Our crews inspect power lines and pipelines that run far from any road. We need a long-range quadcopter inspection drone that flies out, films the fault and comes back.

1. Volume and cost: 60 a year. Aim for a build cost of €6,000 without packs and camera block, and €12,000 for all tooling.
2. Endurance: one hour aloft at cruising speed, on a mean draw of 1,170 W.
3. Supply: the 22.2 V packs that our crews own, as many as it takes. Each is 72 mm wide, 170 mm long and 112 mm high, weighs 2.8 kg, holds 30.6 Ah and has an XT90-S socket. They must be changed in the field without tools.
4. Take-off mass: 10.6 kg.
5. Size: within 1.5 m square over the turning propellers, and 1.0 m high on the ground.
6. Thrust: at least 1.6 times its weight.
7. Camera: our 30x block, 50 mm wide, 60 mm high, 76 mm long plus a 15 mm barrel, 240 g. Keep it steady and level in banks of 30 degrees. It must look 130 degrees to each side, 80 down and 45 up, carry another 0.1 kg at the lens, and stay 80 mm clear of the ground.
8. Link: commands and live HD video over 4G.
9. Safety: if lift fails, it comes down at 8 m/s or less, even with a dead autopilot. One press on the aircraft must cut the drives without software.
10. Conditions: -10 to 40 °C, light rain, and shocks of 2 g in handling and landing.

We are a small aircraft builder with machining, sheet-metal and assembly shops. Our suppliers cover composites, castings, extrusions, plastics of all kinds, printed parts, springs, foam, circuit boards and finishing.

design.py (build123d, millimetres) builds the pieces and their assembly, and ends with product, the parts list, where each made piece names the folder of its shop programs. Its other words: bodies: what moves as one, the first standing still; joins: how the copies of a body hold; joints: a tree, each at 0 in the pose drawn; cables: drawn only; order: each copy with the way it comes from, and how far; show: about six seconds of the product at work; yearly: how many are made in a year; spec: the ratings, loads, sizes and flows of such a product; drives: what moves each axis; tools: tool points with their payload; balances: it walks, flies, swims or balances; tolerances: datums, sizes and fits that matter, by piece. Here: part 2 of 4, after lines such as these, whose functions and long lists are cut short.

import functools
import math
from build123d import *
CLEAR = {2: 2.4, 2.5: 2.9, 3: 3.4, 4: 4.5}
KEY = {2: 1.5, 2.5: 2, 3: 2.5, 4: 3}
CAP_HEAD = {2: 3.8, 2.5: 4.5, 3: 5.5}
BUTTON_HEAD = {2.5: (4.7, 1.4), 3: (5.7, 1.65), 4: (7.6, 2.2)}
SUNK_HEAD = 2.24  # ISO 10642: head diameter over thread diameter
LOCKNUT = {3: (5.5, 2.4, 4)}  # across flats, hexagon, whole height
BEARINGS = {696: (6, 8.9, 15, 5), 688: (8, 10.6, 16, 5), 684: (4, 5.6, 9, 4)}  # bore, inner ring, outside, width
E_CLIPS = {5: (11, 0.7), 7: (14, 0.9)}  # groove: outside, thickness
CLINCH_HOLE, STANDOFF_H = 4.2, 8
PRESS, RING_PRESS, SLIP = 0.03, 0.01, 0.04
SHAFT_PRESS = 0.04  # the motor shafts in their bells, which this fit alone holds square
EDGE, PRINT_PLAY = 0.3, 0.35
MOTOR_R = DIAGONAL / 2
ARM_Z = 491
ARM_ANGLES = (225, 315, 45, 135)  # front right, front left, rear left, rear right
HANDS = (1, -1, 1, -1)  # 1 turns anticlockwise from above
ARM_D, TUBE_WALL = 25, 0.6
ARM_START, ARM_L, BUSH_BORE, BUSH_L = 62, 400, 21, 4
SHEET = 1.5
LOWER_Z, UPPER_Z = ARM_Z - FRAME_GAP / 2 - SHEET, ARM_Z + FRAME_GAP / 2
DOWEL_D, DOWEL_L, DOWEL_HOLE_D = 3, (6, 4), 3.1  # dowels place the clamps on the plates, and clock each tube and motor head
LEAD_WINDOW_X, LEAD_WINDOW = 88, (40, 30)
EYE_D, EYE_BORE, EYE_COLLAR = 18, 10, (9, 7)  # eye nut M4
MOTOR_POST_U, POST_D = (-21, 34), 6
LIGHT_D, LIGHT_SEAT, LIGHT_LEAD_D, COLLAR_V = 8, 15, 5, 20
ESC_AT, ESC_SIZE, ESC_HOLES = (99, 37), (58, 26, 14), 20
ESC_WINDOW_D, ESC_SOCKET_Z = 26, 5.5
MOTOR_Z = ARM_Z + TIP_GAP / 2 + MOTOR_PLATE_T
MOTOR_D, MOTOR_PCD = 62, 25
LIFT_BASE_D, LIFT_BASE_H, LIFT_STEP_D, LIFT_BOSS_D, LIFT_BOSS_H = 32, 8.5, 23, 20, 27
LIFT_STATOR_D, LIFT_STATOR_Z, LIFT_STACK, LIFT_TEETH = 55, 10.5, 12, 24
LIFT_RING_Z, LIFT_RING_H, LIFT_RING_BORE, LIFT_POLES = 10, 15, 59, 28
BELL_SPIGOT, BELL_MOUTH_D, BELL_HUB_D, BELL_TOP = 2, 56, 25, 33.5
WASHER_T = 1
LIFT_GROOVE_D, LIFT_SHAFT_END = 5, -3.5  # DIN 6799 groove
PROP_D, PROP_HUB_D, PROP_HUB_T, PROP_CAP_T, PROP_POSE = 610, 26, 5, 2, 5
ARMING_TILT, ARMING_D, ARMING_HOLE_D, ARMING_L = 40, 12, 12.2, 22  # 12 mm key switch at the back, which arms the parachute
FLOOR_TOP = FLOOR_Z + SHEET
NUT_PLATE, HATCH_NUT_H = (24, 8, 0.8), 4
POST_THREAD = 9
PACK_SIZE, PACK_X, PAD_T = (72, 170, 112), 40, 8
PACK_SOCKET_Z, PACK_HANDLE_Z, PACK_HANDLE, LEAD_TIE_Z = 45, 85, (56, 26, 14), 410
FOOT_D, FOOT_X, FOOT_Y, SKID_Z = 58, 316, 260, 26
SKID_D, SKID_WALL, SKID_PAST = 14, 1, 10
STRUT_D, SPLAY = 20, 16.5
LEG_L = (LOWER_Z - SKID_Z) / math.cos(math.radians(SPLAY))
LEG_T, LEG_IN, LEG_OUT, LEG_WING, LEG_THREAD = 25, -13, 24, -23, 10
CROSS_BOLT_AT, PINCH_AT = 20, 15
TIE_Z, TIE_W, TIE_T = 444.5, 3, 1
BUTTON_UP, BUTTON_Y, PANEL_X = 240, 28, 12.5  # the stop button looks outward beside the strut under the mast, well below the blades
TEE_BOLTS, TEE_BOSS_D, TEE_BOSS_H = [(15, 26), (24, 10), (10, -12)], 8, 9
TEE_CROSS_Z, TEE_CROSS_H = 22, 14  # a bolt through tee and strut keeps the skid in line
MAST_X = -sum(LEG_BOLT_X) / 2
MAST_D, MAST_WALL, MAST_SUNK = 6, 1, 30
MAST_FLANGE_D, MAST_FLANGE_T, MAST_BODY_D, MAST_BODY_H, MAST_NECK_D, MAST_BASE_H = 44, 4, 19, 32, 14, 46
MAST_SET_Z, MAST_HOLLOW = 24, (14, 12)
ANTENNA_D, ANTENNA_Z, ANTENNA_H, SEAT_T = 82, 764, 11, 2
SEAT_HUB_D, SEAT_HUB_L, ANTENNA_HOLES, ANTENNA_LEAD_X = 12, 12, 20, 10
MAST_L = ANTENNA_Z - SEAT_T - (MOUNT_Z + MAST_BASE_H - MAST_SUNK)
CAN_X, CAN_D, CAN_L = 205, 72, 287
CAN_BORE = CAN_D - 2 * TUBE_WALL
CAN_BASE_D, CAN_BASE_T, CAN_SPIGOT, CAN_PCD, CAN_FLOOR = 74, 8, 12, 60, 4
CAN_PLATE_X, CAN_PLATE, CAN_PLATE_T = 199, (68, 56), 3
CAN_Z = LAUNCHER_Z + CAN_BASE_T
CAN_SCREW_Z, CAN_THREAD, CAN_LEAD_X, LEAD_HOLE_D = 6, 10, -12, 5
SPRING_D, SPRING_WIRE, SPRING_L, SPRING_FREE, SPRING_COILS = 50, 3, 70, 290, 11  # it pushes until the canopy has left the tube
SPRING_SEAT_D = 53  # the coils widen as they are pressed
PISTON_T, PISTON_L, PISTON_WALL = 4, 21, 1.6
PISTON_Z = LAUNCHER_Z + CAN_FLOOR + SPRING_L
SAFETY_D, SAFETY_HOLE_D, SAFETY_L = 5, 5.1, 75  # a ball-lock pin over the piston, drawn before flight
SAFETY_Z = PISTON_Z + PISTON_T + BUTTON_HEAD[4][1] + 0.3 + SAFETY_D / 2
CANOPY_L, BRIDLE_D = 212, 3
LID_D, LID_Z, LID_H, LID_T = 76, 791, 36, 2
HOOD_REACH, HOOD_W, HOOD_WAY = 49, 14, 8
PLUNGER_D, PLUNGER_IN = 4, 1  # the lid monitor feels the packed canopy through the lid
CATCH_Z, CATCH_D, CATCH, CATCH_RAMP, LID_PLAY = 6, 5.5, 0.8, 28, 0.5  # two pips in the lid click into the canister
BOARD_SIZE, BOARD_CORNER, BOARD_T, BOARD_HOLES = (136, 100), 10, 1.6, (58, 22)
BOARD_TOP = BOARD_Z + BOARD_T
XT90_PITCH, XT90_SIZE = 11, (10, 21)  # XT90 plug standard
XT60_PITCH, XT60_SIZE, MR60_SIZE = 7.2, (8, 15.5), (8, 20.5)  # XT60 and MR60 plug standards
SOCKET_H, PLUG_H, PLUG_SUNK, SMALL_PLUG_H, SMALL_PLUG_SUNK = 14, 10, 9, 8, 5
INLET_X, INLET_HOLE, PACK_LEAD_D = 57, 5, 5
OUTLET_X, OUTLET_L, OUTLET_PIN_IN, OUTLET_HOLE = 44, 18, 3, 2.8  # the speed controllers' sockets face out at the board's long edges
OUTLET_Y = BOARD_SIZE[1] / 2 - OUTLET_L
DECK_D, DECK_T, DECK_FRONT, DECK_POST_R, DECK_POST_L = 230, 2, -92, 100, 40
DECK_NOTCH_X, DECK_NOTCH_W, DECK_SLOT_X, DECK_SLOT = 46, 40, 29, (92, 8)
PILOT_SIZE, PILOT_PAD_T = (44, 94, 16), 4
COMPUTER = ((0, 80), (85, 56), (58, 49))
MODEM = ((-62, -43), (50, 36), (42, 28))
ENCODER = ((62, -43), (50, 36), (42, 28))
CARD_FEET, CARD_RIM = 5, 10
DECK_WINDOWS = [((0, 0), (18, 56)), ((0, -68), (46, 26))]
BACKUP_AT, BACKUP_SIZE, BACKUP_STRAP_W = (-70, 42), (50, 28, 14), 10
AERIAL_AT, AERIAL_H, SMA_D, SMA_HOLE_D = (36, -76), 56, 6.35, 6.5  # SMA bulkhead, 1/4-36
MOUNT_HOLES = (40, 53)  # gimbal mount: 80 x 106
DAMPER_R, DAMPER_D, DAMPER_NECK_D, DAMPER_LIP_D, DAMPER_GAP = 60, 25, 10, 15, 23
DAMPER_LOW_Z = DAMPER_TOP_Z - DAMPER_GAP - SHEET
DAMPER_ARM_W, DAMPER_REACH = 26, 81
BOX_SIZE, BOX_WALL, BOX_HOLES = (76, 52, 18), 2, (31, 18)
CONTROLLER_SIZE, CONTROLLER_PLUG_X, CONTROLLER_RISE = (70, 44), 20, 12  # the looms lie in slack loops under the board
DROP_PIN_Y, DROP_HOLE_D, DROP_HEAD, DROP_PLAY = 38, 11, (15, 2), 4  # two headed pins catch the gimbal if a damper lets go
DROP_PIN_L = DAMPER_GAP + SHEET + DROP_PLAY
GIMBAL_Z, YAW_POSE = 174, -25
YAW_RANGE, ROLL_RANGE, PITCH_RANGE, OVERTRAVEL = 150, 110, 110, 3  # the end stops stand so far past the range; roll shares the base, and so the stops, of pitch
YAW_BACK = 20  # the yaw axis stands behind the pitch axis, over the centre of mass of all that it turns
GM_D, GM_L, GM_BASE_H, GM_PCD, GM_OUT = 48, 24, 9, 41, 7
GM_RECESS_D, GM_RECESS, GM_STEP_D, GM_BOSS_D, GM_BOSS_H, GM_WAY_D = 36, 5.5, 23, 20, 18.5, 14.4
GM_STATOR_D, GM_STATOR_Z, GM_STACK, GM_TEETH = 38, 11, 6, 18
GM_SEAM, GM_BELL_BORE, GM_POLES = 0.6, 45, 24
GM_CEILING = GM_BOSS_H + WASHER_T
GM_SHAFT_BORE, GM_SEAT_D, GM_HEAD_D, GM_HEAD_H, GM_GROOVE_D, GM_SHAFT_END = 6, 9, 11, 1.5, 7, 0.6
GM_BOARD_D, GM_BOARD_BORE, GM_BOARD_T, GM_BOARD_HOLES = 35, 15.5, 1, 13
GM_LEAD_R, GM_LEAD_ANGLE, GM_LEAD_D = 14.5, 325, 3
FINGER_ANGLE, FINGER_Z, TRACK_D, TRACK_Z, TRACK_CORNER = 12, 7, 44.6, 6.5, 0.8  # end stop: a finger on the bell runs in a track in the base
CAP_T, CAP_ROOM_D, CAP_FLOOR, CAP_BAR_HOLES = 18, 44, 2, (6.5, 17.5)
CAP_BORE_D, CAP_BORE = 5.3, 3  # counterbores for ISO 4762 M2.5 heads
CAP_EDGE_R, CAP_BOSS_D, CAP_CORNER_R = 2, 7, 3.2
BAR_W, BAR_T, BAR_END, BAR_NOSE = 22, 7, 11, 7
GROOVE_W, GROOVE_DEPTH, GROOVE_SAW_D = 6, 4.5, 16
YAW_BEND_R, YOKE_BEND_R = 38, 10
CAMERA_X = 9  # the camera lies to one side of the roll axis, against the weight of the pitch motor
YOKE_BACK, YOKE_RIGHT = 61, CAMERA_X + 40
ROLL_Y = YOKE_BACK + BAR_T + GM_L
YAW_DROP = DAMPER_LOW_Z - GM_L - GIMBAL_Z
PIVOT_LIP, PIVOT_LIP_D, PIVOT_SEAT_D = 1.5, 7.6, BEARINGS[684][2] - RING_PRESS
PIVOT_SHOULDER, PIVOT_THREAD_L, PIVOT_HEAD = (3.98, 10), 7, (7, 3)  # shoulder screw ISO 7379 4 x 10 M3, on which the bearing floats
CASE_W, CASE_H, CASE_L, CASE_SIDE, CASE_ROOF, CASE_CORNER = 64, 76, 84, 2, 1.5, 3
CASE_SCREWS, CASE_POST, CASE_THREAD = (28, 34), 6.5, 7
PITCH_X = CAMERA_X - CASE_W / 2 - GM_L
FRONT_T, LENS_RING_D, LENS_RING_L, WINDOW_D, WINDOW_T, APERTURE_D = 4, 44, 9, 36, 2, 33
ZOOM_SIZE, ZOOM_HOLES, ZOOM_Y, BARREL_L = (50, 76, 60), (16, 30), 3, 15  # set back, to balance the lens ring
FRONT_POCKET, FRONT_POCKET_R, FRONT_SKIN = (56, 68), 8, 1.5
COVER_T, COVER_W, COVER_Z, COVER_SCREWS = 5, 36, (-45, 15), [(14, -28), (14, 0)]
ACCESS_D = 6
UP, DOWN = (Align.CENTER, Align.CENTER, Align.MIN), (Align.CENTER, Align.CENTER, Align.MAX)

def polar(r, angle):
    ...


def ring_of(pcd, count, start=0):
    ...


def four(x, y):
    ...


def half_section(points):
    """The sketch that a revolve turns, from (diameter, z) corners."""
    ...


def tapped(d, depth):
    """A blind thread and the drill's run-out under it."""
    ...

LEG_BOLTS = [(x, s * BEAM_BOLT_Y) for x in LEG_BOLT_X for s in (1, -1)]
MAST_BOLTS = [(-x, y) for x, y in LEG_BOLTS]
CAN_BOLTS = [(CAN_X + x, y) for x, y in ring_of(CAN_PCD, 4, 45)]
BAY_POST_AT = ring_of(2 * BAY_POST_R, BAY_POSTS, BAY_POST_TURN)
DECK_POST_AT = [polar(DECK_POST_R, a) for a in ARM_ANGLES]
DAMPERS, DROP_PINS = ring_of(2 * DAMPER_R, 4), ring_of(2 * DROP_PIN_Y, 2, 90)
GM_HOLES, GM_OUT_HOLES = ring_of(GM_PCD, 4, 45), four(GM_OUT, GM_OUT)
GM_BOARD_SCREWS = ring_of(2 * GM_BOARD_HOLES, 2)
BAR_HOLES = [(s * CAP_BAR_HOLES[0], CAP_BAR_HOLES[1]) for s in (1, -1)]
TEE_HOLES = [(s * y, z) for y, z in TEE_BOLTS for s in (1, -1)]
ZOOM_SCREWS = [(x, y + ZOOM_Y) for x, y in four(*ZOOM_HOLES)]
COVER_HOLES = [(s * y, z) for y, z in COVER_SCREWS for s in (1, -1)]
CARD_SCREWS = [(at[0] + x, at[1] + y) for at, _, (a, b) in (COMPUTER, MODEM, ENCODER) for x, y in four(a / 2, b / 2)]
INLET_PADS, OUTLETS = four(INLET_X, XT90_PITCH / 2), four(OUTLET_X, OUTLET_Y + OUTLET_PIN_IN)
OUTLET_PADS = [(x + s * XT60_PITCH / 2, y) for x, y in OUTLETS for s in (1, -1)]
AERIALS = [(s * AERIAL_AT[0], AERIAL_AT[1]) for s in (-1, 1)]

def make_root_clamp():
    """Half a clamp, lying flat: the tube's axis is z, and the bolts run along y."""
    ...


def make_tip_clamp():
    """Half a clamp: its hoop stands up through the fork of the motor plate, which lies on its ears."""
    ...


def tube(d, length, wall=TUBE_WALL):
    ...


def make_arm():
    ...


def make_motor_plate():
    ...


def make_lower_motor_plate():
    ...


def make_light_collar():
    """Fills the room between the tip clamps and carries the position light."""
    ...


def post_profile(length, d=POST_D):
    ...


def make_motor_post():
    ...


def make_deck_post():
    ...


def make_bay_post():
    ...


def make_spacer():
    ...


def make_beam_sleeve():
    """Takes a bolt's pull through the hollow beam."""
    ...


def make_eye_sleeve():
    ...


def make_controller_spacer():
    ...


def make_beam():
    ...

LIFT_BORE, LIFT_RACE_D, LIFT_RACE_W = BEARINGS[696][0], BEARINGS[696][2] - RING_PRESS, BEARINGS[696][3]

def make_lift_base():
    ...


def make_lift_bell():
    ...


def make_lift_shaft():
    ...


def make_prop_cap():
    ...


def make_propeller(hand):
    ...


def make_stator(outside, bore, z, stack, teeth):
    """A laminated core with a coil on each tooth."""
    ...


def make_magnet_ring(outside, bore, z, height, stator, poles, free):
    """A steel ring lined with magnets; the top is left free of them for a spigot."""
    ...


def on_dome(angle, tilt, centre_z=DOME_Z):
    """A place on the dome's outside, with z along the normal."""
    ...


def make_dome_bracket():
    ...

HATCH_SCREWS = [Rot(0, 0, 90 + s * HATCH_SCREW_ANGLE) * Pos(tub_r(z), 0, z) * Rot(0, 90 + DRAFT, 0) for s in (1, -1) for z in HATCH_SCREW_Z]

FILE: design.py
def make_foot():
    """The skid enters along z; the sole is the flat toward +x."""
    with BuildPart() as foot:
        Sphere(FOOT_D / 2)
        split(bisect_by=Plane.YZ.offset(SKID_Z), keep=Keep.BOTTOM)
        with Locations((0, 0, -SKID_PAST)):
            Cylinder(SKID_D / 2, FOOT_D, align=UP, mode=Mode.SUBTRACT)
    return foot.part


# ================================================================ mast and launcher
MAST_BASE_OUT = [(MAST_FLANGE_D - 2 * EDGE, 0), (MAST_FLANGE_D, EDGE), (MAST_FLANGE_D, MAST_FLANGE_T - EDGE), (MAST_FLANGE_D - 2 * EDGE, MAST_FLANGE_T), (MAST_BODY_D, MAST_FLANGE_T),
                 (MAST_BODY_D, MAST_BODY_H - 3), (MAST_NECK_D, MAST_BODY_H + 3), (MAST_NECK_D, MAST_BASE_H - 2), (MAST_NECK_D - 4, MAST_BASE_H)]
MAST_BASE_IN = [(MAST_D + 0.1, MAST_BASE_H), (MAST_D + 0.1, MAST_BASE_H - MAST_SUNK), (0, MAST_BASE_H - MAST_SUNK), (0, MAST_HOLLOW[1]), MAST_HOLLOW, (MAST_HOLLOW[0], 0)]


def make_mast_base():
    with BuildPart() as base:
        revolve(half_section(MAST_BASE_OUT + MAST_BASE_IN), Axis.Z)
        with Locations(*[(x - MAST_X, y) for x, y in MAST_BOLTS]):
            Hole(CLEAR[3] / 2, 2 * MAST_FLANGE_T)
        with Locations(Plane.XZ.offset(-MAST_BODY_D / 2)), Locations((0, MAST_SET_Z)):
            Hole(3 / 2, MAST_BODY_D / 2)
    return base.part


def make_mast():
    return tube(MAST_D, MAST_L, MAST_WALL)


def make_antenna_seat():
    with BuildPart() as seat:
        revolve(half_section([(0, 0), (ANTENNA_D, 0), (ANTENNA_D - 2, -SEAT_T), (SEAT_HUB_D + 4, -SEAT_T), (SEAT_HUB_D, -SEAT_T - 2), (SEAT_HUB_D - 2, -SEAT_T - SEAT_HUB_L),
                              (MAST_D + PRINT_PLAY, -SEAT_T - SEAT_HUB_L), (MAST_D + PRINT_PLAY, -SEAT_T), (0, -SEAT_T)]), Axis.Z)
        with Locations((ANTENNA_HOLES, 0), (-ANTENNA_HOLES, 0)):
            Hole(CLEAR[2.5] / 2)
        with Locations((ANTENNA_LEAD_X + 1, 0)):
            Hole(LEAD_HOLE_D / 2, SEAT_T + 1)
    return seat.part


CAN_BASE_H, CAN_SPIGOT_D = CAN_BASE_T + CAN_SPIGOT, CAN_BORE - 0.3
CAN_BASE_OUT = [(CAN_BASE_D - 1, 0), (CAN_BASE_D, 0.5), (CAN_BASE_D, CAN_BASE_T), (CAN_SPIGOT_D, CAN_BASE_T), (CAN_SPIGOT_D, CAN_BASE_H - 1), (CAN_BORE - 2, CAN_BASE_H)]
CAN_BASE_IN = [(SPRING_SEAT_D + 2, CAN_BASE_H), (SPRING_SEAT_D, CAN_BASE_H - 1), (SPRING_SEAT_D, CAN_FLOOR), (CLEAR[4], CAN_FLOOR), (CLEAR[4], 0)]
PISTON_D = CAN_BORE - 1
PISTON_OUT = [(PISTON_D - 1, PISTON_T - PISTON_L), (PISTON_D, PISTON_T - PISTON_L + 0.5), (PISTON_D, PISTON_T - 0.5), (PISTON_D - 1, PISTON_T)]
PISTON_IN = [(CLEAR[4], PISTON_T), (CLEAR[4], 0), (SPRING_D + 1, 0), (SPRING_D + 1, -2), (PISTON_D - 2 * PISTON_WALL, -2), (PISTON_D - 2 * PISTON_WALL, PISTON_T - PISTON_L)]


def radial(r, z):
    """Four places round z, with their own z pointing outward."""
    return [Rot(0, 0, 90 * k) * Pos(r, 0, z) * Rot(0, 90, 0) for k in range(4)]


def make_launcher_plate():
    """Lies on the beam under the leg bolts, and carries the launcher's four screws."""
    with BuildPart() as plate:
        with BuildSketch():
            with Locations((CAN_PLATE_X, 0)):
                RectangleRounded(*CAN_PLATE, 6)
            with Locations(*LEG_BOLTS, *CAN_BOLTS):
                Circle(CLEAR[3] / 2, mode=Mode.SUBTRACT)
        extrude(amount=CAN_PLATE_T)
    return plate.part


def make_launcher_base():
    with BuildPart() as base:
        revolve(half_section(CAN_BASE_OUT + CAN_BASE_IN), Axis.Z)
        with Locations(*ring_of(CAN_PCD, 4, 45)):
            tapped(3, CAN_THREAD)
        with Locations(*radial(CAN_BORE / 2, CAN_BASE_T + CAN_SCREW_Z)):
            Hole(3 / 2, 12)
        with Locations((CAN_LEAD_X, 0)):
            Hole(LEAD_HOLE_D / 2, 2 * CAN_FLOOR)
    return base.part


def make_canister():
    stock = tube(CAN_D, CAN_L)
    with BuildPart() as canister:
        add(stock)
        with Locations(*radial(CAN_D / 2, CAN_SCREW_Z)):
            Hole(CLEAR[3] / 2, 3)
        with Locations(*radial(CAN_D / 2, LID_Z + CATCH_Z - CAN_Z)[1::2]):
            Hole(CATCH_D / 2, 3)
        with Locations(*radial(CAN_D / 2, SAFETY_Z - CAN_Z)[1::2]):
            Hole(SAFETY_HOLE_D / 2, 3)
    return canister.part


def make_piston():
    with BuildPart() as piston:
        revolve(half_section(PISTON_OUT + PISTON_IN), Axis.Z)
    return piston.part


def make_spring():
    with BuildPart() as spring:
        Cylinder(SPRING_D / 2, SPRING_L, align=UP)
        Hole(SPRING_D / 2 - SPRING_WIRE)
    return spring.part


def make_lid():
    """A push-on lid. The hood on its side covers the bridle and is open to the bore all along, so that the lid leaves the cords behind."""
    seat = CAN_Z + CAN_L - LID_Z
    with BuildPart() as lid:
        with BuildSketch(Plane.XZ):
            Polygon((-LID_D / 2 + 4, 0), (-HOOD_REACH + 4, 0), (-HOOD_REACH, LID_H / 3), (-HOOD_REACH, LID_H - 8), (-HOOD_REACH + 8, LID_H), (-LID_D / 2 + 4, LID_H), align=None)
        extrude(amount=HOOD_W / 2, both=True)
        fillet(lid.edges().filter_by(Axis.Y).group_by(Axis.X)[0], 10)
        revolve(half_section([(0, 0), (LID_D, 0), (LID_D, LID_H - 2), (LID_D - 4, LID_H), (0, LID_H)]), Axis.Z)
        revolve(half_section([(0, 0), (CAN_D + 1.4, 0), (CAN_D + LID_PLAY, 1), (CAN_D + LID_PLAY, seat), (CAN_BORE, seat), (CAN_BORE, LID_H - LID_T - 1), (CAN_BORE - 2, LID_H - LID_T), (0, LID_H - LID_T)]), Axis.Z, mode=Mode.SUBTRACT)
        with BuildSketch(Plane.XZ):
            Polygon((-CAN_BORE / 2 + 2, -1), (-CAN_BORE / 2 + 2, LID_H - LID_T - 1), (-HOOD_REACH + 9, LID_H - LID_T - 1),
                    (-HOOD_REACH + 3, LID_H - 9), (-HOOD_REACH + 3, LID_H / 3), (-HOOD_REACH + 5.5, -1), align=None)
        extrude(amount=HOOD_WAY / 2, both=True, mode=Mode.SUBTRACT)
        Hole(PLUNGER_D / 2 + 0.5)
        with Locations(*radial(CAN_D / 2 - CATCH, CATCH_Z)[1::2]):
            Cone(1, 1 + 2 * CATCH / math.tan(math.radians(CATCH_RAMP)), 2 * CATCH, align=UP)
    return lid.part


# ================================================================ deck and boards
def make_deck():
    with BuildPart() as deck:
        with BuildSketch() as flat:
            Circle(DECK_D / 2)
            with Locations((0, DECK_FRONT - 20)):
                Rectangle(DECK_D, 40, mode=Mode.SUBTRACT)
            with Locations(*[(s * (DECK_NOTCH_X + 50), 0) for s in (1, -1)]):
                RectangleRounded(100, DECK_NOTCH_W, 5, mode=Mode.SUBTRACT)
            with Locations((DECK_SLOT_X, 0), (-DECK_SLOT_X, 0)):
                SlotOverall(*DECK_SLOT, rotation=90, mode=Mode.SUBTRACT)
            with Locations(BACKUP_AT), GridLocations(0, BACKUP_SIZE[1] + 3, 1, 2):
                SlotCenterToCenter(BACKUP_STRAP_W + 1, 3, mode=Mode.SUBTRACT)
            for at, size in DECK_WINDOWS + [(at, [v - CARD_RIM for v in holes]) for at, _, holes in (COMPUTER, MODEM, ENCODER)]:
                with Locations(at):
                    RectangleRounded(*size, 4, mode=Mode.SUBTRACT)
            with Locations(*DECK_POST_AT):
                Circle(CLEAR[3] / 2, mode=Mode.SUBTRACT)
            with Locations(*CARD_SCREWS):
                Circle(CLEAR[2.5] / 2, mode=Mode.SUBTRACT)
            with Locations(*AERIALS):
                Circle(SMA_HOLE_D / 2, mode=Mode.SUBTRACT)
        extrude(amount=DECK_T)
    return deck.part


def make_pilot_pad():
    with BuildPart() as pad:
        with BuildSketch():
            RectangleRounded(PILOT_SIZE[0] - 4, PILOT_SIZE[1] - 4, 3)
            RectangleRounded(PILOT_SIZE[0] - 24, PILOT_SIZE[1] - 34, 3, mode=Mode.SUBTRACT)
        extrude(amount=PILOT_PAD_T)
    return pad.part


def make_power_board():
    with BuildPart() as board:
        with BuildSketch() as flat:
            Rectangle(*BOARD_SIZE)
            chamfer(flat.vertices(), BOARD_CORNER)
            with Locations(*four(*BOARD_HOLES)):
                Circle(3.2 / 2, mode=Mode.SUBTRACT)
            with Locations(*INLET_PADS):
                Circle(INLET_HOLE / 2, mode=Mode.SUBTRACT)
            with Locations(*OUTLET_PADS):
                Circle(OUTLET_HOLE / 2, mode=Mode.SUBTRACT)
        extrude(amount=BOARD_T)
    return board.part


def make_encoder_board():
    with BuildPart() as board:
        with BuildSketch():
            Circle(GM_BOARD_D / 2)
            Circle(GM_BOARD_BORE / 2, mode=Mode.SUBTRACT)
            with Locations(*GM_BOARD_SCREWS):
                Circle(2.2 / 2, mode=Mode.SUBTRACT)
            with Locations(polar(GM_LEAD_R, 360 - GM_LEAD_ANGLE + 180)):
                Circle(GM_LEAD_D / 2, mode=Mode.SUBTRACT)
        extrude(amount=GM_BOARD_T)
    return board.part


# ================================================================ gimbal
def damper_cross():
    with BuildSketch() as cross:
        SlotOverall(2 * DAMPER_REACH, DAMPER_ARM_W)
        SlotOverall(2 * DAMPER_REACH, DAMPER_ARM_W, rotation=90)
    return cross.sketch


def make_upper_damper_plate():
    cross = damper_cross()
    with BuildPart() as plate:
        with BuildSketch():
            add(cross)
            RectangleRounded(2 * MOUNT_HOLES[0] + 14, 2 * MOUNT_HOLES[1] + 14, 7)
            RectangleRounded(2 * MOUNT_HOLES[0] - 8, 2 * MOUNT_HOLES[1] - 14, 8, mode=Mode.SUBTRACT)
            with PolarLocations(DROP_PIN_Y + DROP_HOLE_D / 2, 2, 90):
                SlotCenterToCenter(DROP_HOLE_D, DROP_HEAD[0])
            with Locations(*DAMPERS):
                Circle(DAMPER_NECK_D / 2, mode=Mode.SUBTRACT)
            with Locations(*four(*MOUNT_HOLES), *DROP_PINS):
                Circle(CLEAR[3] / 2, mode=Mode.SUBTRACT)
        extrude(amount=SHEET)
    return plate.part


def make_lower_damper_plate():
    cross = damper_cross()
    with BuildPart() as plate:
        with BuildSketch():
            add(cross)
            RectangleRounded(BOX_SIZE[0] + 2, BOX_SIZE[1] + 2, 6)
            SlotOverall(GM_RECESS_D - 2, GM_RECESS_D - 12, rotation=90, mode=Mode.SUBTRACT)
            with Locations(*DAMPERS):
                Circle(DAMPER_NECK_D / 2, mode=Mode.SUBTRACT)
            with Locations(*DROP_PINS):
                Circle(DROP_HOLE_D / 2, mode=Mode.SUBTRACT)
            with Locations(*four(*BOX_HOLES)):
                Circle(CLEAR[3] / 2, mode=Mode.SUBTRACT)
            with Locations(*GM_HOLES):
                Circle(CLEAR[2.5] / 2, mode=Mode.SUBTRACT)
        extrude(amount=SHEET)
    return plate.part


DROP_PIN = [(0, 0), (POST_D - 2 * EDGE, 0), (POST_D, -EDGE), (POST_D, -DROP_PIN_L), (DROP_HEAD[0], -DROP_PIN_L), (DROP_HEAD[0], EDGE - DROP_PIN_L - DROP_HEAD[1]),
            (DROP_HEAD[0] - 2 * EDGE, -DROP_PIN_L - DROP_HEAD[1]), (0, -DROP_PIN_L - DROP_HEAD[1])]


def make_drop_pin():
    """Hangs from the upper damper plate through the lower one, which it doesn't touch while the dampers hold."""
    with BuildPart() as pin:
        revolve(half_section(DROP_PIN), Axis.Z)
        tapped(3, POST_THREAD)
    return pin.part


def make_controller_cover():
    length, width, height = BOX_SIZE
    with BuildPart() as cover:
        with BuildSketch(Plane.XY.offset(PRINT_PLAY)):  # the skirt stays clear, so that the bosses clamp the board
            RectangleRounded(length, width, 5)
        extrude(amount=height - PRINT_PLAY)
        fillet(cover.edges().group_by(Axis.Z)[-1], 2)
        with BuildSketch():
            RectangleRounded(length - 2 * BOX_WALL, width - 2 * BOX_WALL, 5 - BOX_WALL)
        extrude(amount=height - BOX_WALL, mode=Mode.SUBTRACT)
        with BuildSketch(Plane.XY.offset(CONTROLLER_RISE + BOARD_T)), Locations(*four(*BOX_HOLES)):
            Circle(3.5)
        extrude(amount=height - CONTROLLER_RISE - BOARD_T - 0.5)
        with Locations(*four(*BOX_HOLES)):
            Hole(CLEAR[3] / 2)
        with BuildSketch(Plane.XZ.offset(-width / 2)), Locations((CONTROLLER_PLUG_X, 0)):  # the leads come in at the back
            RectangleRounded(13, 2 * CONTROLLER_RISE, 3.5)
        extrude(amount=BOX_WALL + 1, mode=Mode.SUBTRACT)
    return cover.part


GM_BORE, GM_RACE_D, GM_RACE_W = BEARINGS[688][0], BEARINGS[688][2] - RING_PRESS, BEARINGS[688][3]
GM_BASE_OUT = [(GM_D - 1, 0), (GM_D, 0.5), (GM_D, GM_BASE_H - EDGE), (GM_D - 2 * EDGE, GM_BASE_H), (GM_STEP_D, GM_BASE_H), (GM_STEP_D, GM_STATOR_Z),
               (GM_BOSS_D - SLIP, GM_STATOR_Z), (GM_BOSS_D - SLIP, GM_BOSS_H - EDGE), (GM_BOSS_D - SLIP - 2 * EDGE, GM_BOSS_H)]
GM_BASE_IN = [(GM_RACE_D + 2 * EDGE, GM_BOSS_H), (GM_RACE_D, GM_BOSS_H - EDGE), (GM_RACE_D, GM_BOSS_H - GM_RACE_W), (GM_WAY_D, GM_BOSS_H - GM_RACE_W), (GM_WAY_D, GM_RECESS + GM_RACE_W),
              (GM_RACE_D, GM_RECESS + GM_RACE_W), (GM_RACE_D, GM_RECESS + EDGE), (GM_RACE_D + 2 * EDGE, GM_RECESS), (GM_RECESS_D, GM_RECESS), (GM_RECESS_D, 0)]
GM_MOUTH = GM_BASE_H + GM_SEAM
GM_BELL_OUT = [(GM_D, GM_MOUTH), (GM_D, GM_L - 0.5), (GM_D - 1, GM_L)]
GM_BELL_IN = [(GM_SEAT_D, GM_L), (GM_SEAT_D, GM_CEILING), (GM_BELL_BORE - 3, GM_CEILING), (GM_BELL_BORE - 3, GM_CEILING - 1), (GM_BELL_BORE, GM_CEILING - 1), (GM_BELL_BORE, GM_MOUTH + EDGE), (GM_BELL_BORE + 2 * EDGE, GM_MOUTH)]
GM_WASHER_Z = GM_RECESS - WASHER_T
GM_CLIP_Z = GM_WASHER_Z - E_CLIPS[GM_GROOVE_D][1]
GM_SHAFT = [(GM_SHAFT_BORE + 2 * EDGE, GM_SHAFT_END), (GM_BORE - 2 * EDGE, GM_SHAFT_END), (GM_BORE, GM_SHAFT_END + EDGE), (GM_BORE, GM_CLIP_Z - 0.05), (GM_GROOVE_D, GM_CLIP_Z - 0.05), (GM_GROOVE_D, GM_WASHER_Z),
            (GM_BORE, GM_WASHER_Z), (GM_BORE, GM_CEILING + 0.2), (GM_SEAT_D + SHAFT_PRESS, GM_CEILING + 1), (GM_SEAT_D + SHAFT_PRESS, GM_L), (GM_HEAD_D - SLIP, GM_L),
            (GM_HEAD_D - SLIP, GM_L + GM_HEAD_H - EDGE), (GM_HEAD_D - SLIP - 2 * EDGE, GM_L + GM_HEAD_H), (GM_SHAFT_BORE + 2 * EDGE, GM_L + GM_HEAD_H),
            (GM_SHAFT_BORE, GM_L + GM_HEAD_H - EDGE), (GM_SHAFT_BORE, GM_SHAFT_END + EDGE)]


def stop_track(swing):
    """The rebate in a base's rim that lets the finger turn so far each way from +y."""
    end = swing + OVERTRAVEL + FINGER_ANGLE / 2
    with BuildSketch() as track:
        Circle(GM_D)
        Circle(TRACK_D / 2, mode=Mode.SUBTRACT)
        Polygon((0, 0), *[polar(2 * GM_D, a) for a in (90 + end, 270, 90 - end)], align=None, mode=Mode.SUBTRACT)
        fillet([v for v in track.vertices() if math.hypot(v.X, v.Y) < GM_D / 2], TRACK_CORNER)
    return track.sketch


def gimbal_base(swing):
    track = Plane.XY.offset(TRACK_Z) * stop_track(swing)
    with BuildPart() as base:
        revolve(half_section(GM_BASE_OUT + GM_BASE_IN), Axis.Z)
        extrude(track, GM_BASE_H, mode=Mode.SUBTRACT)
        with Locations(*GM_HOLES):
            Hole(2.5 / 2, GM_L)
        with Locations(*GM_BOARD_SCREWS):
            Hole(2 / 2, GM_L)
        with Locations(polar(GM_LEAD_R, GM_LEAD_ANGLE)):
            Hole(GM_LEAD_D / 2, GM_L)
    return base.part


def make_gimbal_base():
    return gimbal_base(max(ROLL_RANGE, PITCH_RANGE))


def make_yaw_base():
    return gimbal_base(YAW_RANGE)


def make_gimbal_bell():
    with BuildPart() as bell:
        revolve(half_section(GM_BELL_OUT + GM_BELL_IN), Axis.Z)
        with BuildSketch(Plane.XY.offset(FINGER_Z)):
            Circle(GM_D / 2)
            Circle(GM_BELL_BORE / 2 + EDGE, mode=Mode.SUBTRACT)
            Polygon((0, 0), *[polar(GM_D, 90 + s * FINGER_ANGLE / 2) for s in (-1, 1)], align=None, mode=Mode.INTERSECT)
        extrude(amount=GM_MOUTH - FINGER_Z)
        with Locations(*GM_OUT_HOLES):
            Hole(2.5 / 2, 2 * GM_L)
    return bell.part


def make_gimbal_shaft():
    with BuildPart() as shaft:
        revolve(half_section(GM_SHAFT), Axis.Z)
    return shaft.part


def make_motor_cap():
    """Closes a motor's back from z = 0 down; an arm lies in its slot toward +y."""
    with BuildPart() as cap:
        Cylinder(GM_D / 2, CAP_T, align=DOWN)
        fillet(cap.edges().filter_by(GeomType.CIRCLE).sort_by(Axis.Z)[0], CAP_EDGE_R)
        with BuildSketch() as room:
            Circle(CAP_ROOM_D / 2)
            with Locations((0, BAR_END + 1)):
                Rectangle(GM_D, GM_D, align=(Align.CENTER, Align.MIN), mode=Mode.SUBTRACT)
            with Locations(*GM_HOLES):
                Circle(CAP_BOSS_D / 2, mode=Mode.SUBTRACT)
            offset(amount=-CAP_CORNER_R)  # in and out again, which rounds the corners for the cutter
            offset(amount=CAP_CORNER_R)
        extrude(amount=CAP_FLOOR - CAP_T, mode=Mode.SUBTRACT)
        with BuildSketch():
            Rectangle(BAR_W + 0.1, GM_D, align=(Align.CENTER, Align.MIN))
        extrude(amount=-BAR_T, mode=Mode.SUBTRACT)
        with Locations(Plane.XY.offset(-CAP_T) * Rot(0, 180, 0)), Locations(*GM_HOLES, *BAR_HOLES):
            CounterBoreHole(CLEAR[2.5] / 2, CAP_BORE_D / 2, CAP_BORE)
    return cap.part


def yaw_side(grow):
    """What lies inside the yaw arm, grown by so much; seen along x, about the roll axis' height."""
    with BuildSketch() as side:
        with Locations((ROLL_Y + grow, YAW_DROP - BAR_T + grow)):
            Rectangle(ROLL_Y - YAW_BACK + grow + BAR_NOSE + BAR_W / 2, YAW_DROP - BAR_T + grow - BAR_END, align=Align.MAX)
        fillet(side.vertices().sort_by(Axis((0, 0, 0), (1, 1, 0)))[-1], YAW_BEND_R + grow)
    return side.sketch


def yaw_outline():
    outside, inside = yaw_side(BAR_T), yaw_side(0)
    with BuildSketch() as side:
        add(outside)
        add(inside, mode=Mode.SUBTRACT)
    return side.sketch


def make_yaw_arm():
    outline, groove = yaw_outline(), yaw_side(GROOVE_DEPTH)
    with BuildPart() as arm:
        extrude(Plane.YZ * outline, BAR_W / 2, both=True)
        extrude(Plane.YZ * groove, GROOVE_W / 2, both=True, mode=Mode.SUBTRACT)
        with BuildSketch():  # round nose
            with Locations((0, YAW_BACK - BAR_NOSE)):
                Rectangle(2 * BAR_W, BAR_W, align=(Align.CENTER, Align.MAX))
                Circle(BAR_W / 2, mode=Mode.SUBTRACT)
        extrude(amount=YAW_DROP, mode=Mode.SUBTRACT)
        with Locations(Pos(0, YAW_BACK, YAW_DROP - BAR_T) * Rot(180, 0, 0)):
            Hole(GM_HEAD_D / 2, BAR_T + 1)
            with Locations(*GM_OUT_HOLES):
                CounterSinkHole(CLEAR[2.5] / 2, 2.5 * SUNK_HEAD / 2, BAR_T + 1, 90)
        with Locations(Plane.XZ.offset(-ROLL_Y)), Locations(*BAR_HOLES):
            Hole(2.5 / 2, BAR_T + 1)
    return arm.part


def yoke_plan(grow):
    """What lies inside the yoke, grown by so much; seen from above, about the gimbal's centre."""
    with BuildSketch() as plan:
        with Locations((PITCH_X - grow, YOKE_BACK + grow)):
            Rectangle(YOKE_RIGHT - PITCH_X + 2 * grow, YOKE_BACK + grow + BAR_W / 2, align=(Align.MIN, Align.MAX))
        fillet(plan.vertices().group_by(Axis.Y)[-1], YOKE_BEND_R + grow)
    return plan.sketch


def yoke_outline():
    outside, inside = yoke_plan(BAR_T), yoke_plan(0)
    with BuildSketch() as plan:
        add(outside)
        add(inside, mode=Mode.SUBTRACT)
        with Locations((0, BAR_END)):  # the motor's side is the shorter
            Rectangle(2 * ROLL_Y, ROLL_Y, align=Align.MAX, mode=Mode.SUBTRACT)
    return plan.sketch


def make_yoke():
    outline, groove = yoke_outline(), yoke_plan(GROOVE_DEPTH)
    with BuildPart() as yoke:
        extrude(outline, BAR_W / 2, both=True)
        with BuildSketch():
            add(groove)
            Rectangle(2 * ROLL_Y, 4 * ROLL_Y, align=(Align.MIN, Align.CENTER), mode=Mode.SUBTRACT)
            with Locations((0, YOKE_BACK + GROOVE_DEPTH - GROOVE_SAW_D / 2)):
                Circle(GROOVE_SAW_D / 2)
        extrude(amount=GROOVE_W / 2, both=True, mode=Mode.SUBTRACT)
        with BuildSketch(Plane.YZ):  # round nose
            Rectangle(BAR_W, 2 * BAR_W, align=(Align.MAX, Align.CENTER))
            Circle(BAR_W / 2, mode=Mode.SUBTRACT)
        extrude(amount=YOKE_RIGHT + BAR_T, mode=Mode.SUBTRACT)
        with Locations(Plane.YZ.offset(YOKE_RIGHT + BAR_T)):
            CounterBoreHole(PIVOT_LIP_D / 2, PIVOT_SEAT_D / 2, BAR_T - PIVOT_LIP, BAR_T + 1)
        with Locations(Plane.XZ.offset(-YOKE_BACK)):
            Hole(GM_HEAD_D / 2, BAR_T + 1)
            with Locations(*GM_OUT_HOLES):
                CounterSinkHole(CLEAR[2.5] / 2, 2.5 * SUNK_HEAD / 2, BAR_T + 1, 90)
        with Locations(Plane.YZ.offset(PITCH_X)), Locations(*[(y, x) for x, y in BAR_HOLES]):
            Hole(2.5 / 2, BAR_T + 1)
    return yoke.part


def case_outline():
    with BuildSketch() as outline:
        Rectangle(CASE_W, CASE_H)
        chamfer(outline.vertices(), CASE_CORNER)
    return outline.sketch


def case_bore():
    """The inside of the extrusion, with a post for the end screws in each corner."""
    with BuildSketch() as bore:
        Rectangle(CASE_W - 2 * CASE_SIDE, CASE_H - 2 * CASE_ROOF)
        with Locations(*four(CASE_W / 2, CASE_H / 2)):
            Rectangle(2 * CASE_POST, 2 * CASE_POST, mode=Mode.SUBTRACT)
        fillet(bore.vertices(), 0.8)
    return bore.sketch

def make_camera_case():
    outline, bore = case_outline(), case_bore()
    with BuildPart() as case:
        with BuildSketch(Plane.XZ):
            add(outline)
            add(bore, mode=Mode.SUBTRACT)
        extrude(amount=CASE_L / 2, both=True)
        with Locations(Plane.XZ.offset(CASE_L / 2), Plane.XZ.offset(-CASE_L / 2)), Locations(*four(*CASE_SCREWS)):
            tapped(2, CASE_THREAD)
        with Locations(Plane.YZ.offset(-CASE_W / 2)):
            Hole(GM_HEAD_D / 2, 3)
            with Locations(*GM_OUT_HOLES):
                Hole(CLEAR[2.5] / 2, 3)
        with Locations(Plane.YZ.offset(CASE_W / 2)):
            Hole(CLEAR[3] / 2, 3)
            with Locations(*GM_OUT_HOLES):
                Hole(ACCESS_D / 2, 3)
            with Locations(*COVER_HOLES):
                Hole(2 / 2, 3)
        with Locations(Plane.XY.offset(-CASE_H / 2)), Locations(*ZOOM_SCREWS):
            Hole(CLEAR[2] / 2, 3)
    return case.part


def make_camera_front():
    """From the case's end toward the lens, along z."""
    outline, top = case_outline(), FRONT_T + LENS_RING_L
    with BuildPart() as front:
        extrude(outline, FRONT_T)
        Cylinder(LENS_RING_D / 2, top, align=UP)
        chamfer(front.edges().group_by(Axis.Z)[-1], 0.5)
        with BuildSketch():
            RectangleRounded(*FRONT_POCKET, FRONT_POCKET_R)
        extrude(amount=FRONT_T - FRONT_SKIN, mode=Mode.SUBTRACT)
        with Locations((0, 0, top)):
            CounterBoreHole(APERTURE_D / 2, WINDOW_D / 2 + 0.1, WINDOW_T + 1)
        with Locations(*[(x, y, FRONT_T) for x, y in four(*CASE_SCREWS)]):
            CounterSinkHole(CLEAR[2] / 2, 2 * SUNK_HEAD / 2, counter_sink_angle=90)
    return front.part


def make_camera_back():
    outline = case_outline()
    with BuildPart() as back:
        extrude(outline, SHEET)
        with Locations(*four(*CASE_SCREWS)):
            Hole(CLEAR[2] / 2)
    return back.part


def make_side_cover():
    """Closes the holes through which the pitch motor is screwed on, and takes the pivot screw."""
    low, high = COVER_Z
    with BuildPart() as cover:
        with BuildSketch(), Locations((0, (low + high) / 2)):
            RectangleRounded(COVER_W, high - low, 4)
        extrude(amount=COVER_T)
        Hole(3 / 2)
        with Locations(*[(x, y, COVER_T) for x, y in COVER_HOLES]):
            CounterSinkHole(CLEAR[2] / 2, 2 * SUNK_HEAD / 2, counter_sink_angle=90)
    return cover.part


# ================================================================ bought parts
def make_screw(kind, d, length):
    tip = [(0, -length), (0.77 * d, -length), (d, -length + 0.12 * d)]
    if kind == "cap":
        top, head = d, [(d, 0), (CAP_HEAD[d], 0), (CAP_HEAD[d], 0.9 * d), (0.91 * CAP_HEAD[d], d)]
    elif kind == "button":
        across, top = BUTTON_HEAD[d]
        head = [(d, 0), (across, 0), (across, 0.15 * top), (0.85 * across, 0.55 * top), (0.5 * across, top)]
    elif kind == "sunk":
        top, head = 0, [(d, -d * (SUNK_HEAD - 1) / 2), (d * SUNK_HEAD, 0)]
    else:
        top, head = 0, [(d, 0)]
    with BuildPart() as screw:
        revolve(half_section(tip + head + [(0, top)]), Axis.Z)
        with BuildSketch(Plane.XY.offset(top)):
            RegularPolygon(KEY[d] / 2 * {"cap": 1, "set": 0.6}.get(kind, 0.8), 6, major_radius=False)
        extrude(amount=-(0.55 if kind == "cap" else 0.33) * d, mode=Mode.SUBTRACT)
    return screw.part


def make_locknut(d):
    flats, hexagon, height = LOCKNUT[d]
    with BuildPart() as nut:
        with BuildSketch():
            RegularPolygon(flats / 2, 6, major_radius=False)
        extrude(amount=hexagon)
        with Locations((0, 0, hexagon)):
            Cone(0.47 * flats, 0.4 * flats, height - hexagon, align=UP)
        Hole(d / 2)
    return nut.part


def make_ring(bore, outside, height):
    with BuildPart() as ring:
        Cylinder(outside / 2, height, align=UP)
        Hole(bore / 2)
    return ring.part


def make_turned(corners):
    with BuildPart() as part:
        revolve(half_section(corners), Axis.Z)
    return part.part


def make_bearing(name):
    bore, inner, outside, width = BEARINGS[name]
    return make_ring(bore, inner, width), make_ring(inner + 0.3, outside, width)


def make_clip(groove):
    outside, thick = E_CLIPS[groove]
    with BuildPart() as clip:
        with BuildSketch():
            Circle(outside / 2)
            Circle(groove / 2, mode=Mode.SUBTRACT)
            Polygon((0, 0), (outside, -0.42 * outside), (outside, 0.42 * outside), align=None, mode=Mode.SUBTRACT)
            Rectangle(outside, 0.82 * groove, align=(Align.MIN, Align.CENTER), mode=Mode.SUBTRACT)
        extrude(amount=thick)
    return clip.part


def make_box(size, corner=2, holes=(), d=3, depth=6):
    """A cased unit standing on z = 0, with threads in its underside."""
    with BuildPart() as box:
        Box(*size, align=UP)
        fillet(box.edges().filter_by(Axis.Z), corner)
        if holes:
            with Locations(*holes):
                Hole(d / 2, depth)
    return box.part


def keyed(size, inset=0):
    """The outline of a plug that goes in only one way round."""
    with BuildSketch() as outline:
        Rectangle(*[v - 2 * inset for v in size])
        chamfer(outline.vertices().group_by(Axis.Y)[0], size[0] / 4 - inset / 2)
    return outline.sketch


def make_plug(size, height, sunk):
    """Its nose sinks into the socket below z = 0."""
    body, nose = keyed(size), keyed(size, 1 - PRESS / 2)
    with BuildPart() as plug:
        extrude(body, height)
        extrude(nose, -sunk)
    return plug.part


def make_socket(size, height, sunk):
    body, mouth = keyed(size), Plane.XY.offset(height) * keyed(size, 1)
    with BuildPart() as socket:
        extrude(body, height)
        extrude(mouth, -sunk, mode=Mode.SUBTRACT)
    return socket.part


def make_outlet():
    """An XT60 socket that lies on a board with its +x side, on two solder pins."""
    body = make_socket(XT60_SIZE, OUTLET_L, SMALL_PLUG_SUNK)
    with BuildPart() as outlet:
        add(body)
        with BuildSketch(Plane.YZ), Locations(*[(s * XT60_PITCH / 2, OUTLET_PIN_IN) for s in (1, -1)]):
            Circle(OUTLET_HOLE / 2 - 0.05)
        extrude(amount=XT60_SIZE[0] / 2 + BOARD_T + 1)
    return outlet.part


PHASE_SOCKET = Pos(-ESC_SIZE[0] / 2, 0, ESC_SOCKET_Z) * Rot(0, -90, 0)


def make_speed_controller():
    (length, width, height), mouth = ESC_SIZE, PHASE_SOCKET * keyed(MR60_SIZE, 1)
    with BuildPart() as esc:
        Box(*ESC_SIZE, align=UP)
        fillet(esc.edges().filter_by(Axis.Z), 2)
        with Locations(*[(s * (length / 2 - 8), y, height) for s in (1, -1) for y in (-8, -4, 0, 4, 8)]):  # cooling ribs
            Box(12, 2, 3, align=DOWN, mode=Mode.SUBTRACT)
        with Locations((ESC_HOLES, 0), (-ESC_HOLES, 0)):
            Hole(3 / 2, 6)
        extrude(mouth, -SMALL_PLUG_SUNK, mode=Mode.SUBTRACT)
    return esc.part


def make_card(card, parts):
    """A board on four tapped feet, with its larger parts as (x, y, length, width, height)."""
    _, size, (a, b) = card
    with BuildPart() as board:
        with BuildSketch(Plane.XY.offset(CARD_FEET)):
            RectangleRounded(*size, 3)
        extrude(amount=BOARD_T)
        with Locations(*four(a / 2, b / 2)):
            Cylinder(2.5, CARD_FEET, align=UP)
            Hole(2.5 / 2, CARD_FEET)
        for x, y, *block in parts:
            with Locations((x, y, CARD_FEET + BOARD_T)):
                Box(*block, align=UP)
    return board.part


def make_autopilot():
    with BuildPart() as pilot:
        Box(*PILOT_SIZE, align=UP)
        with Locations((0, 0, PILOT_SIZE[2])):  # the damped inertial cube
            Box(38, 38, 16, align=UP)
        fillet(pilot.edges().filter_by(Axis.Z), 3)
    return pilot.part


# x, y and size of the sockets under the controller; power, video and commands come in side by side at the back
CONTROLLER_SOCKETS = {"inlet": (CONTROLLER_PLUG_X, 19, 14, 6, 6), "camera": (3, -19, 4, 6, 7), "roll": (-9, -17, 4, 8, 7), "pitch": (-9, 17, 4, 8, 7), "yaw": (0, -12, 12, 4, 3)}


def make_controller():
    with BuildPart() as board:
        with BuildSketch():
            RectangleRounded(*CONTROLLER_SIZE, 3)
            with Locations(*four(*BOX_HOLES)):
                Circle(3.2 / 2, mode=Mode.SUBTRACT)
        extrude(amount=BOARD_T)
        with Locations(*[(x, 0) for x in (-26, 26)]):  # processor and motor drivers
            Box(9, 16, 1.5, align=DOWN)
        for x, y, *socket in CONTROLLER_SOCKETS.values():
            with Locations((x, y)):
                Box(*socket, align=DOWN)
    return board.part


def make_zoom_block():
    width, length, height = ZOOM_SIZE
    floor = CASE_ROOF - CASE_H / 2
    with BuildPart() as zoom:
        with Locations((0, ZOOM_Y, floor)):
            Box(*ZOOM_SIZE, align=UP)
        with BuildSketch(Plane.XZ.offset(length / 2 - ZOOM_Y)):
            Circle(APERTURE_D / 2 - 0.5)
        extrude(amount=BARREL_L)
        with Locations(Plane.XZ.offset(length / 2 - ZOOM_Y + BARREL_L)):
            CounterSinkHole(7, APERTURE_D / 2 - 2.5, 4, 150)
        with BuildSketch(Plane.XZ.offset(length / 2 - ZOOM_Y + BARREL_L - 4)):  # the ring round the inner lens
            Circle(9)
            Circle(7.5, mode=Mode.SUBTRACT)
        extrude(amount=3.5)
        with Locations(*[(x, y, floor) for x, y in ZOOM_SCREWS]):
            Hole(2 / 2, 5)
    return zoom.part


def make_damper():
    """A hollow silicone ball with a neck and a lip at each end, and a tail to pull it in by."""
    half = DAMPER_GAP / 2
    with BuildPart() as damper:
        Sphere(DAMPER_D / 2)
        Box(DAMPER_D + 1, DAMPER_D + 1, DAMPER_GAP, mode=Mode.INTERSECT)
        Cylinder(DAMPER_LIP_D / 2, DAMPER_GAP)
        Cylinder(DAMPER_NECK_D / 2, DAMPER_GAP + 2 * SHEET)
        for side in (1, -1):
            revolve(half_section([(0, side * (half + SHEET)), (DAMPER_LIP_D, side * (half + SHEET)), (DAMPER_LIP_D - 4, side * (half + SHEET + 2)), (0, side * (half + SHEET + 2))]), Axis.Z)
        with Locations((0, 0, -half - SHEET - 2)):
            Cone(1.5, 2, 5, align=DOWN)
        Sphere(DAMPER_D / 2 - 3, mode=Mode.SUBTRACT)
        Cylinder(2.5, DAMPER_GAP, align=UP, mode=Mode.SUBTRACT)
    return damper.part


def make_band(length, width, thick, height, tail=0):
    """A strap or tie, closed round a rectangle of that size."""
    with BuildPart() as band:
        with BuildSketch():
            RectangleRounded(length + 2 * thick, width + 2 * thick, thick)
            Rectangle(length, width, mode=Mode.SUBTRACT)
            if tail:
                with Locations((-length / 2, -width / 2 + 3)):
                    Rectangle(5, 5, align=(Align.MAX, Align.CENTER))
                    Rectangle(tail, thick, align=(Align.MAX, Align.CENTER))
        extrude(amount=height / 2, both=True)
    return band.part


def make_lead_tie(post_d, lead_d, places):
    """A cable tie, drawn tight round a post and the leads beside it."""
    with BuildSketch() as bundle:
        Circle(post_d / 2)
        with Locations(*[(-(post_d + lead_d) / 2, y) for y in places]):
            Circle(lead_d / 2)
        make_hull()
    with BuildPart() as tie:
        with BuildSketch():
            add(bundle.sketch)
            offset(amount=TIE_T)
            add(bundle.sketch, mode=Mode.SUBTRACT)
        extrude(amount=TIE_W / 2, both=True)
    return tie.part


def make_receiver():
    with BuildPart() as receiver:
        with BuildSketch(Plane.XZ):
            with BuildLine():
                Polyline((0, ANTENNA_H), (0, 0), (ANTENNA_D / 2, 0), (ANTENNA_D / 2, 2))
                Spline((ANTENNA_D / 2, 2), (ANTENNA_D / 2 - 10, ANTENNA_H - 3.5), (0, ANTENNA_H), tangents=((-0.6, 1), (-1, 0)))
            make_face()
        revolve(axis=Axis.Z)
        with Locations((ANTENNA_HOLES, 0), (-ANTENNA_HOLES, 0)):
            Hole(2.5 / 2, 5)
    return receiver.part


def make_edge_trim():
    """A rubber channel round a lead window."""
    length, width = LEAD_WINDOW
    with BuildPart() as trim:
        with BuildSketch(Plane.XY.offset(-1)):
            RectangleRounded(length + 4, width + 4, 8)
            RectangleRounded(length - 2, width - 2, 5, mode=Mode.SUBTRACT)
        extrude(amount=SHEET + 2)
        with BuildSketch():
            Rectangle(2 * length, 2 * width)
            RectangleRounded(length, width, 6, mode=Mode.SUBTRACT)
        extrude(amount=SHEET, mode=Mode.SUBTRACT)
    return trim.part


def make_grommet(hole):
    return make_turned([(hole - 4, -1.5), (hole + 4, -1.5), (hole + 4, 0), (hole, 0), (hole, SHEET), (hole + 4, SHEET), (hole + 4, SHEET + 1.5), (hole - 4, SHEET + 1.5)])


def make_panel_nut(d, flats, height):
    with BuildPart() as nut:
        with BuildSketch():
            RegularPolygon(flats / 2, 6, major_radius=False)
            Circle(d / 2, mode=Mode.SUBTRACT)
        extrude(amount=height)
    return nut.part


PLUS_UP = Rot(-90, 0, 180)  # XT90 plug standard: the flat end is plus and takes the red lead, the chamfered end is minus


def make_pack():
    """A pack with its socket and its handle on the end toward the hatch."""
    body, socket, (width, reach, height) = make_box(PACK_SIZE, 5), make_socket(XT90_SIZE, SOCKET_H, PLUG_SUNK), PACK_HANDLE
    with BuildPart() as pack:
        add(body)
        with Locations(Pos(0, PACK_SIZE[1] / 2, PACK_SOCKET_Z) * PLUS_UP):
            add(socket)
        with BuildSketch(Plane.XY.offset(PACK_HANDLE_Z)), Locations((0, PACK_SIZE[1] / 2)):
            RectangleRounded(width, 2 * reach, 12)
            RectangleRounded(width - 6, 2 * reach - 6, 9, mode=Mode.SUBTRACT)
        extrude(amount=height / 2, both=True)
    return pack.part


def make_nut_plate():
    """A nut on a strip, which lies up the tub's wall."""
    with BuildPart() as plate:
        with BuildSketch():
            SlotOverall(*NUT_PLATE[:2])
        extrude(amount=NUT_PLATE[2])
        Cylinder(3, HATCH_NUT_H, align=UP)
        Hole(3 / 2)
    return plate.part


def make_thumb_screw(length):
    """DIN 464, M3."""
    return make_turned([(0, -length), (2.3, -length), (3, 0.36 - length), (3, 0), (6, 0), (6, 5), (11.4, 5), (12, 5.3), (12, 7.2), (11.4, 7.5), (0, 7.5)])


def make_pivot_screw():
    (d, length), (head_d, head_h) = PIVOT_SHOULDER, PIVOT_HEAD
    with BuildPart() as screw:
        revolve(half_section([(0, -PIVOT_THREAD_L), (2.3, -PIVOT_THREAD_L), (3, 0.36 - PIVOT_THREAD_L), (3, 0), (d, 0), (d, length), (head_d, length), (head_d, length + head_h - EDGE),
                              (head_d - 2 * EDGE, length + head_h), (0, length + head_h)]), Axis.Z)
        with BuildSketch(Plane.XY.offset(length + head_h)):
            RegularPolygon(1, 6, major_radius=False)
        extrude(amount=-1.5, mode=Mode.SUBTRACT)
    return screw.part


def make_eye_nut():
    collar_d, collar_h = EYE_COLLAR
    with BuildPart() as eye:
        with Locations((0, 0, collar_h + EYE_BORE / 2 + 1)):
            Torus((EYE_D + EYE_BORE) / 4, (EYE_D - EYE_BORE) / 4, rotation=(0, 90, 0))
        Cylinder(collar_d / 2, collar_h, align=UP)
        Hole(4 / 2, collar_h + 1.5)
    return eye.part


def make_safety_pin():
    """Its handle bears on z = 0; two balls stand out past the far wall until its button is pressed."""
    with BuildPart() as pin:
        revolve(half_section([(0, -SAFETY_L - 4), (SAFETY_D - 2, -SAFETY_L - 4), (SAFETY_D, -SAFETY_L - 3), (SAFETY_D, 0), (9, 0), (9, 12), (16, 14), (16, 17), (6, 17), (6, 21), (0, 21)]), Axis.Z)
        with Locations(*[(s * (SAFETY_D / 2 - 0.3), 0, -SAFETY_L) for s in (1, -1)]):
            Sphere(0.9)
    return pin.part


def make_canopy():
    """Packed round the link's screw and the safety pin, with a crown that meets the lid."""
    top = LID_Z + LID_H - LID_T - PISTON_Z - PISTON_T
    with BuildPart() as canopy:
        revolve(half_section([(0, 3), (10, 3), (10, 0), (CAN_BORE - 7, 0), (CAN_BORE - 0.4, 4), (CAN_BORE - 0.4, CANOPY_L - 4), (CAN_BORE - 7, CANOPY_L), (20, CANOPY_L), (16, top),
                              (2 * PLUNGER_D, top), (PLUNGER_D, top - PLUNGER_IN), (0, top - PLUNGER_IN)]), Axis.Z)
        Box(SAFETY_D + 1, CAN_D, SAFETY_Z - PISTON_Z - PISTON_T + SAFETY_D / 2 + 0.5, align=UP, mode=Mode.SUBTRACT)
    return canopy.part


# ================================================================ where things go
FLIP = Rot(180, 0, 0)
ARMS = [Rot(0, 0, a) for a in ARM_ANGLES]
MOTORS = [arm * Pos(MOTOR_R, 0, MOTOR_Z) for arm in ARMS]
ROTORS = [motor * Rot(0, 0, h * PROP_POSE) for motor, h in zip(MOTORS, HANDS)]
ALONG_ARMS = [arm * Pos(0, 0, ARM_Z) * Rot(0, 90, 0) * Rot(0, 0, 90 - 90 * h) for arm, h in zip(ARMS, HANDS)]  # z along the tube, y toward its light
SIDES = [Rot(0, 0, 0), Rot(0, 0, 180)]
LEGS = [side * Pos(FOOT_X, 0, SKID_Z) * Rot(0, -SPLAY, 0) for side in SIDES]  # z up the strut, from the skid
CANISTER = Pos(CAN_X, 0, 0)
GIMBAL = Pos(0, 0, GIMBAL_Z) * Rot(0, 0, YAW_POSE) * Pos(0, -YAW_BACK, 0)  # where the roll and pitch axes cross
GM_FIXED = [Pos(0, 0, DAMPER_LOW_Z) * FLIP, GIMBAL * Pos(0, ROLL_Y, 0) * Rot(90, 0, 0), GIMBAL * Pos(PITCH_X, 0, 0) * Rot(0, 90, 0)]
GM_TURNING = [GM_FIXED[0] * Rot(0, 0, -YAW_POSE), *GM_FIXED[1:]]
CAMERA = GIMBAL * Pos(CAMERA_X, 0, 0)
CAMERA_FRONT = CAMERA * Pos(0, -CASE_L / 2, 0) * Rot(90, 0, 0)
CAMERA_BACK = CAMERA * Pos(0, CASE_L / 2, 0) * Rot(-90, 0, 0)
CAMERA_SIDE = CAMERA * Location(Plane.YZ.offset(CASE_W / 2))
BOX_Z = DAMPER_LOW_Z + SHEET
PIVOT_Z = YOKE_RIGHT + PIVOT_LIP - CAMERA_X - CASE_W / 2
BUTTON, ARMING = LEGS[1] * Pos(PANEL_X + 0.3, BUTTON_Y, BUTTON_UP) * Rot(0, 90, 0), on_dome(90, ARMING_TILT)
ESCS = [arm * Pos(ESC_AT[0], h * ESC_AT[1], LOWER_Z + SHEET) for arm, h in zip(ARMS, HANDS)]
OUTLET_Z = BOARD_TOP + XT60_SIZE[0] / 2
OUTLET_PLACES = [side * Pos(s * OUTLET_X, OUTLET_Y, OUTLET_Z) * Rot(-90, 0, 90) for side in SIDES for s in (1, -1)]  # z toward the mouth, plus toward +y
HATCH_PLACES = [Pos(0, 0, FLOOR_TOP) * p for p in HATCH_SCREWS]
PLUG_Y, TIED_POST = PACK_SIZE[1] / 2 + SOCKET_H, BAY_POST_AT[0]
LEG_BOLT_PLACES = [leg * Pos(-inward, -LEG_T / 2, LEG_L - CROSS_BOLT_AT) * Rot(90, 0, 0) for leg in LEGS for inward in (0, PINCH_AT)]
TEE_BOLT_PLACES = [leg * Pos(TEE_BOSS_H, y, z) * Rot(0, 90, 0) for leg in LEGS for y, z in TEE_HOLES]
TEE_CROSS_PLACES = [leg * Pos(TEE_CROSS_H, 0, TEE_CROSS_Z) * Rot(0, 90, 0) for leg in LEGS]


def at(points, z):
    return [Pos(x, y, z) for x, y in points]


def halves(radii):
    """Upper and lower clamp halves on each arm."""
    return [arm * Pos(r, 0, ARM_Z) * Rot(turn, 0, 0) * Location(Plane.YZ) for arm in ARMS for r in radii for turn in (0, 180)]


if __name__ == "__main__":
    screw, nut = functools.cache(make_screw), make_locknut(3)
    root_clamp, tip_clamp, arm_tube, motor_plate, collar = make_root_clamp(), make_tip_clamp(), make_arm(), make_motor_plate(), make_light_collar()
    lower_motor_plate, eye_sleeve, controller_spacer, drop_pin = make_lower_motor_plate(), make_eye_sleeve(), make_controller_spacer(), make_drop_pin()
    long_dowel, short_dowel = (make_turned(post_profile(length, DOWEL_D)) for length in DOWEL_L)
    motor_post, deck_post, bay_post, spacer, beam = make_motor_post(), make_deck_post(), make_bay_post(), make_spacer(), make_beam()
    lift_base, lift_bell, lift_shaft, prop_cap = make_lift_base(), make_lift_bell(), make_lift_shaft(), make_prop_cap()
    lift_stator = make_stator(LIFT_STATOR_D, LIFT_BOSS_D, LIFT_STATOR_Z, LIFT_STACK, LIFT_TEETH)
    lift_ring = make_magnet_ring(MOTOR_D, LIFT_RING_BORE, LIFT_RING_Z, LIFT_RING_H, LIFT_STATOR_D, LIFT_POLES, BELL_SPIGOT + 0.3)
    (lift_inner, lift_outer), lift_washer, lift_clip = make_bearing(696), make_ring(LIFT_BORE + 0.1, LIFT_BORE + 2, WASHER_T), make_clip(LIFT_GROOVE_D)
    props = {hand: make_propeller(hand) for hand in (1, -1)}
    light = make_turned([(0, 0), (LIGHT_D, 0), (LIGHT_D, 5), (LIGHT_D - 2, 7), (LIGHT_D - 5, 8), (0, 8)])
    bush = make_turned([(BUSH_BORE, -1), (ARM_D, -1), (ARM_D, 0), (ARM_D - 2 * TUBE_WALL + PRESS, 0), (ARM_D - 2 * TUBE_WALL + PRESS, BUSH_L), (BUSH_BORE, BUSH_L)])
    sleeve, edge_trim, frame_grommet = make_beam_sleeve(), make_edge_trim(), make_grommet(ESC_WINDOW_D)
    esc, dome_bracket = make_speed_controller(), make_dome_bracket()
    clinch = make_turned([(3, -0.9), (CLINCH_HOLE, -0.9), (CLINCH_HOLE, 0), (6.3, 0), (6.3, 1.5), (3, 1.5)])
    standoff = make_ring(3, CLINCH_HOLE, STANDOFF_H)
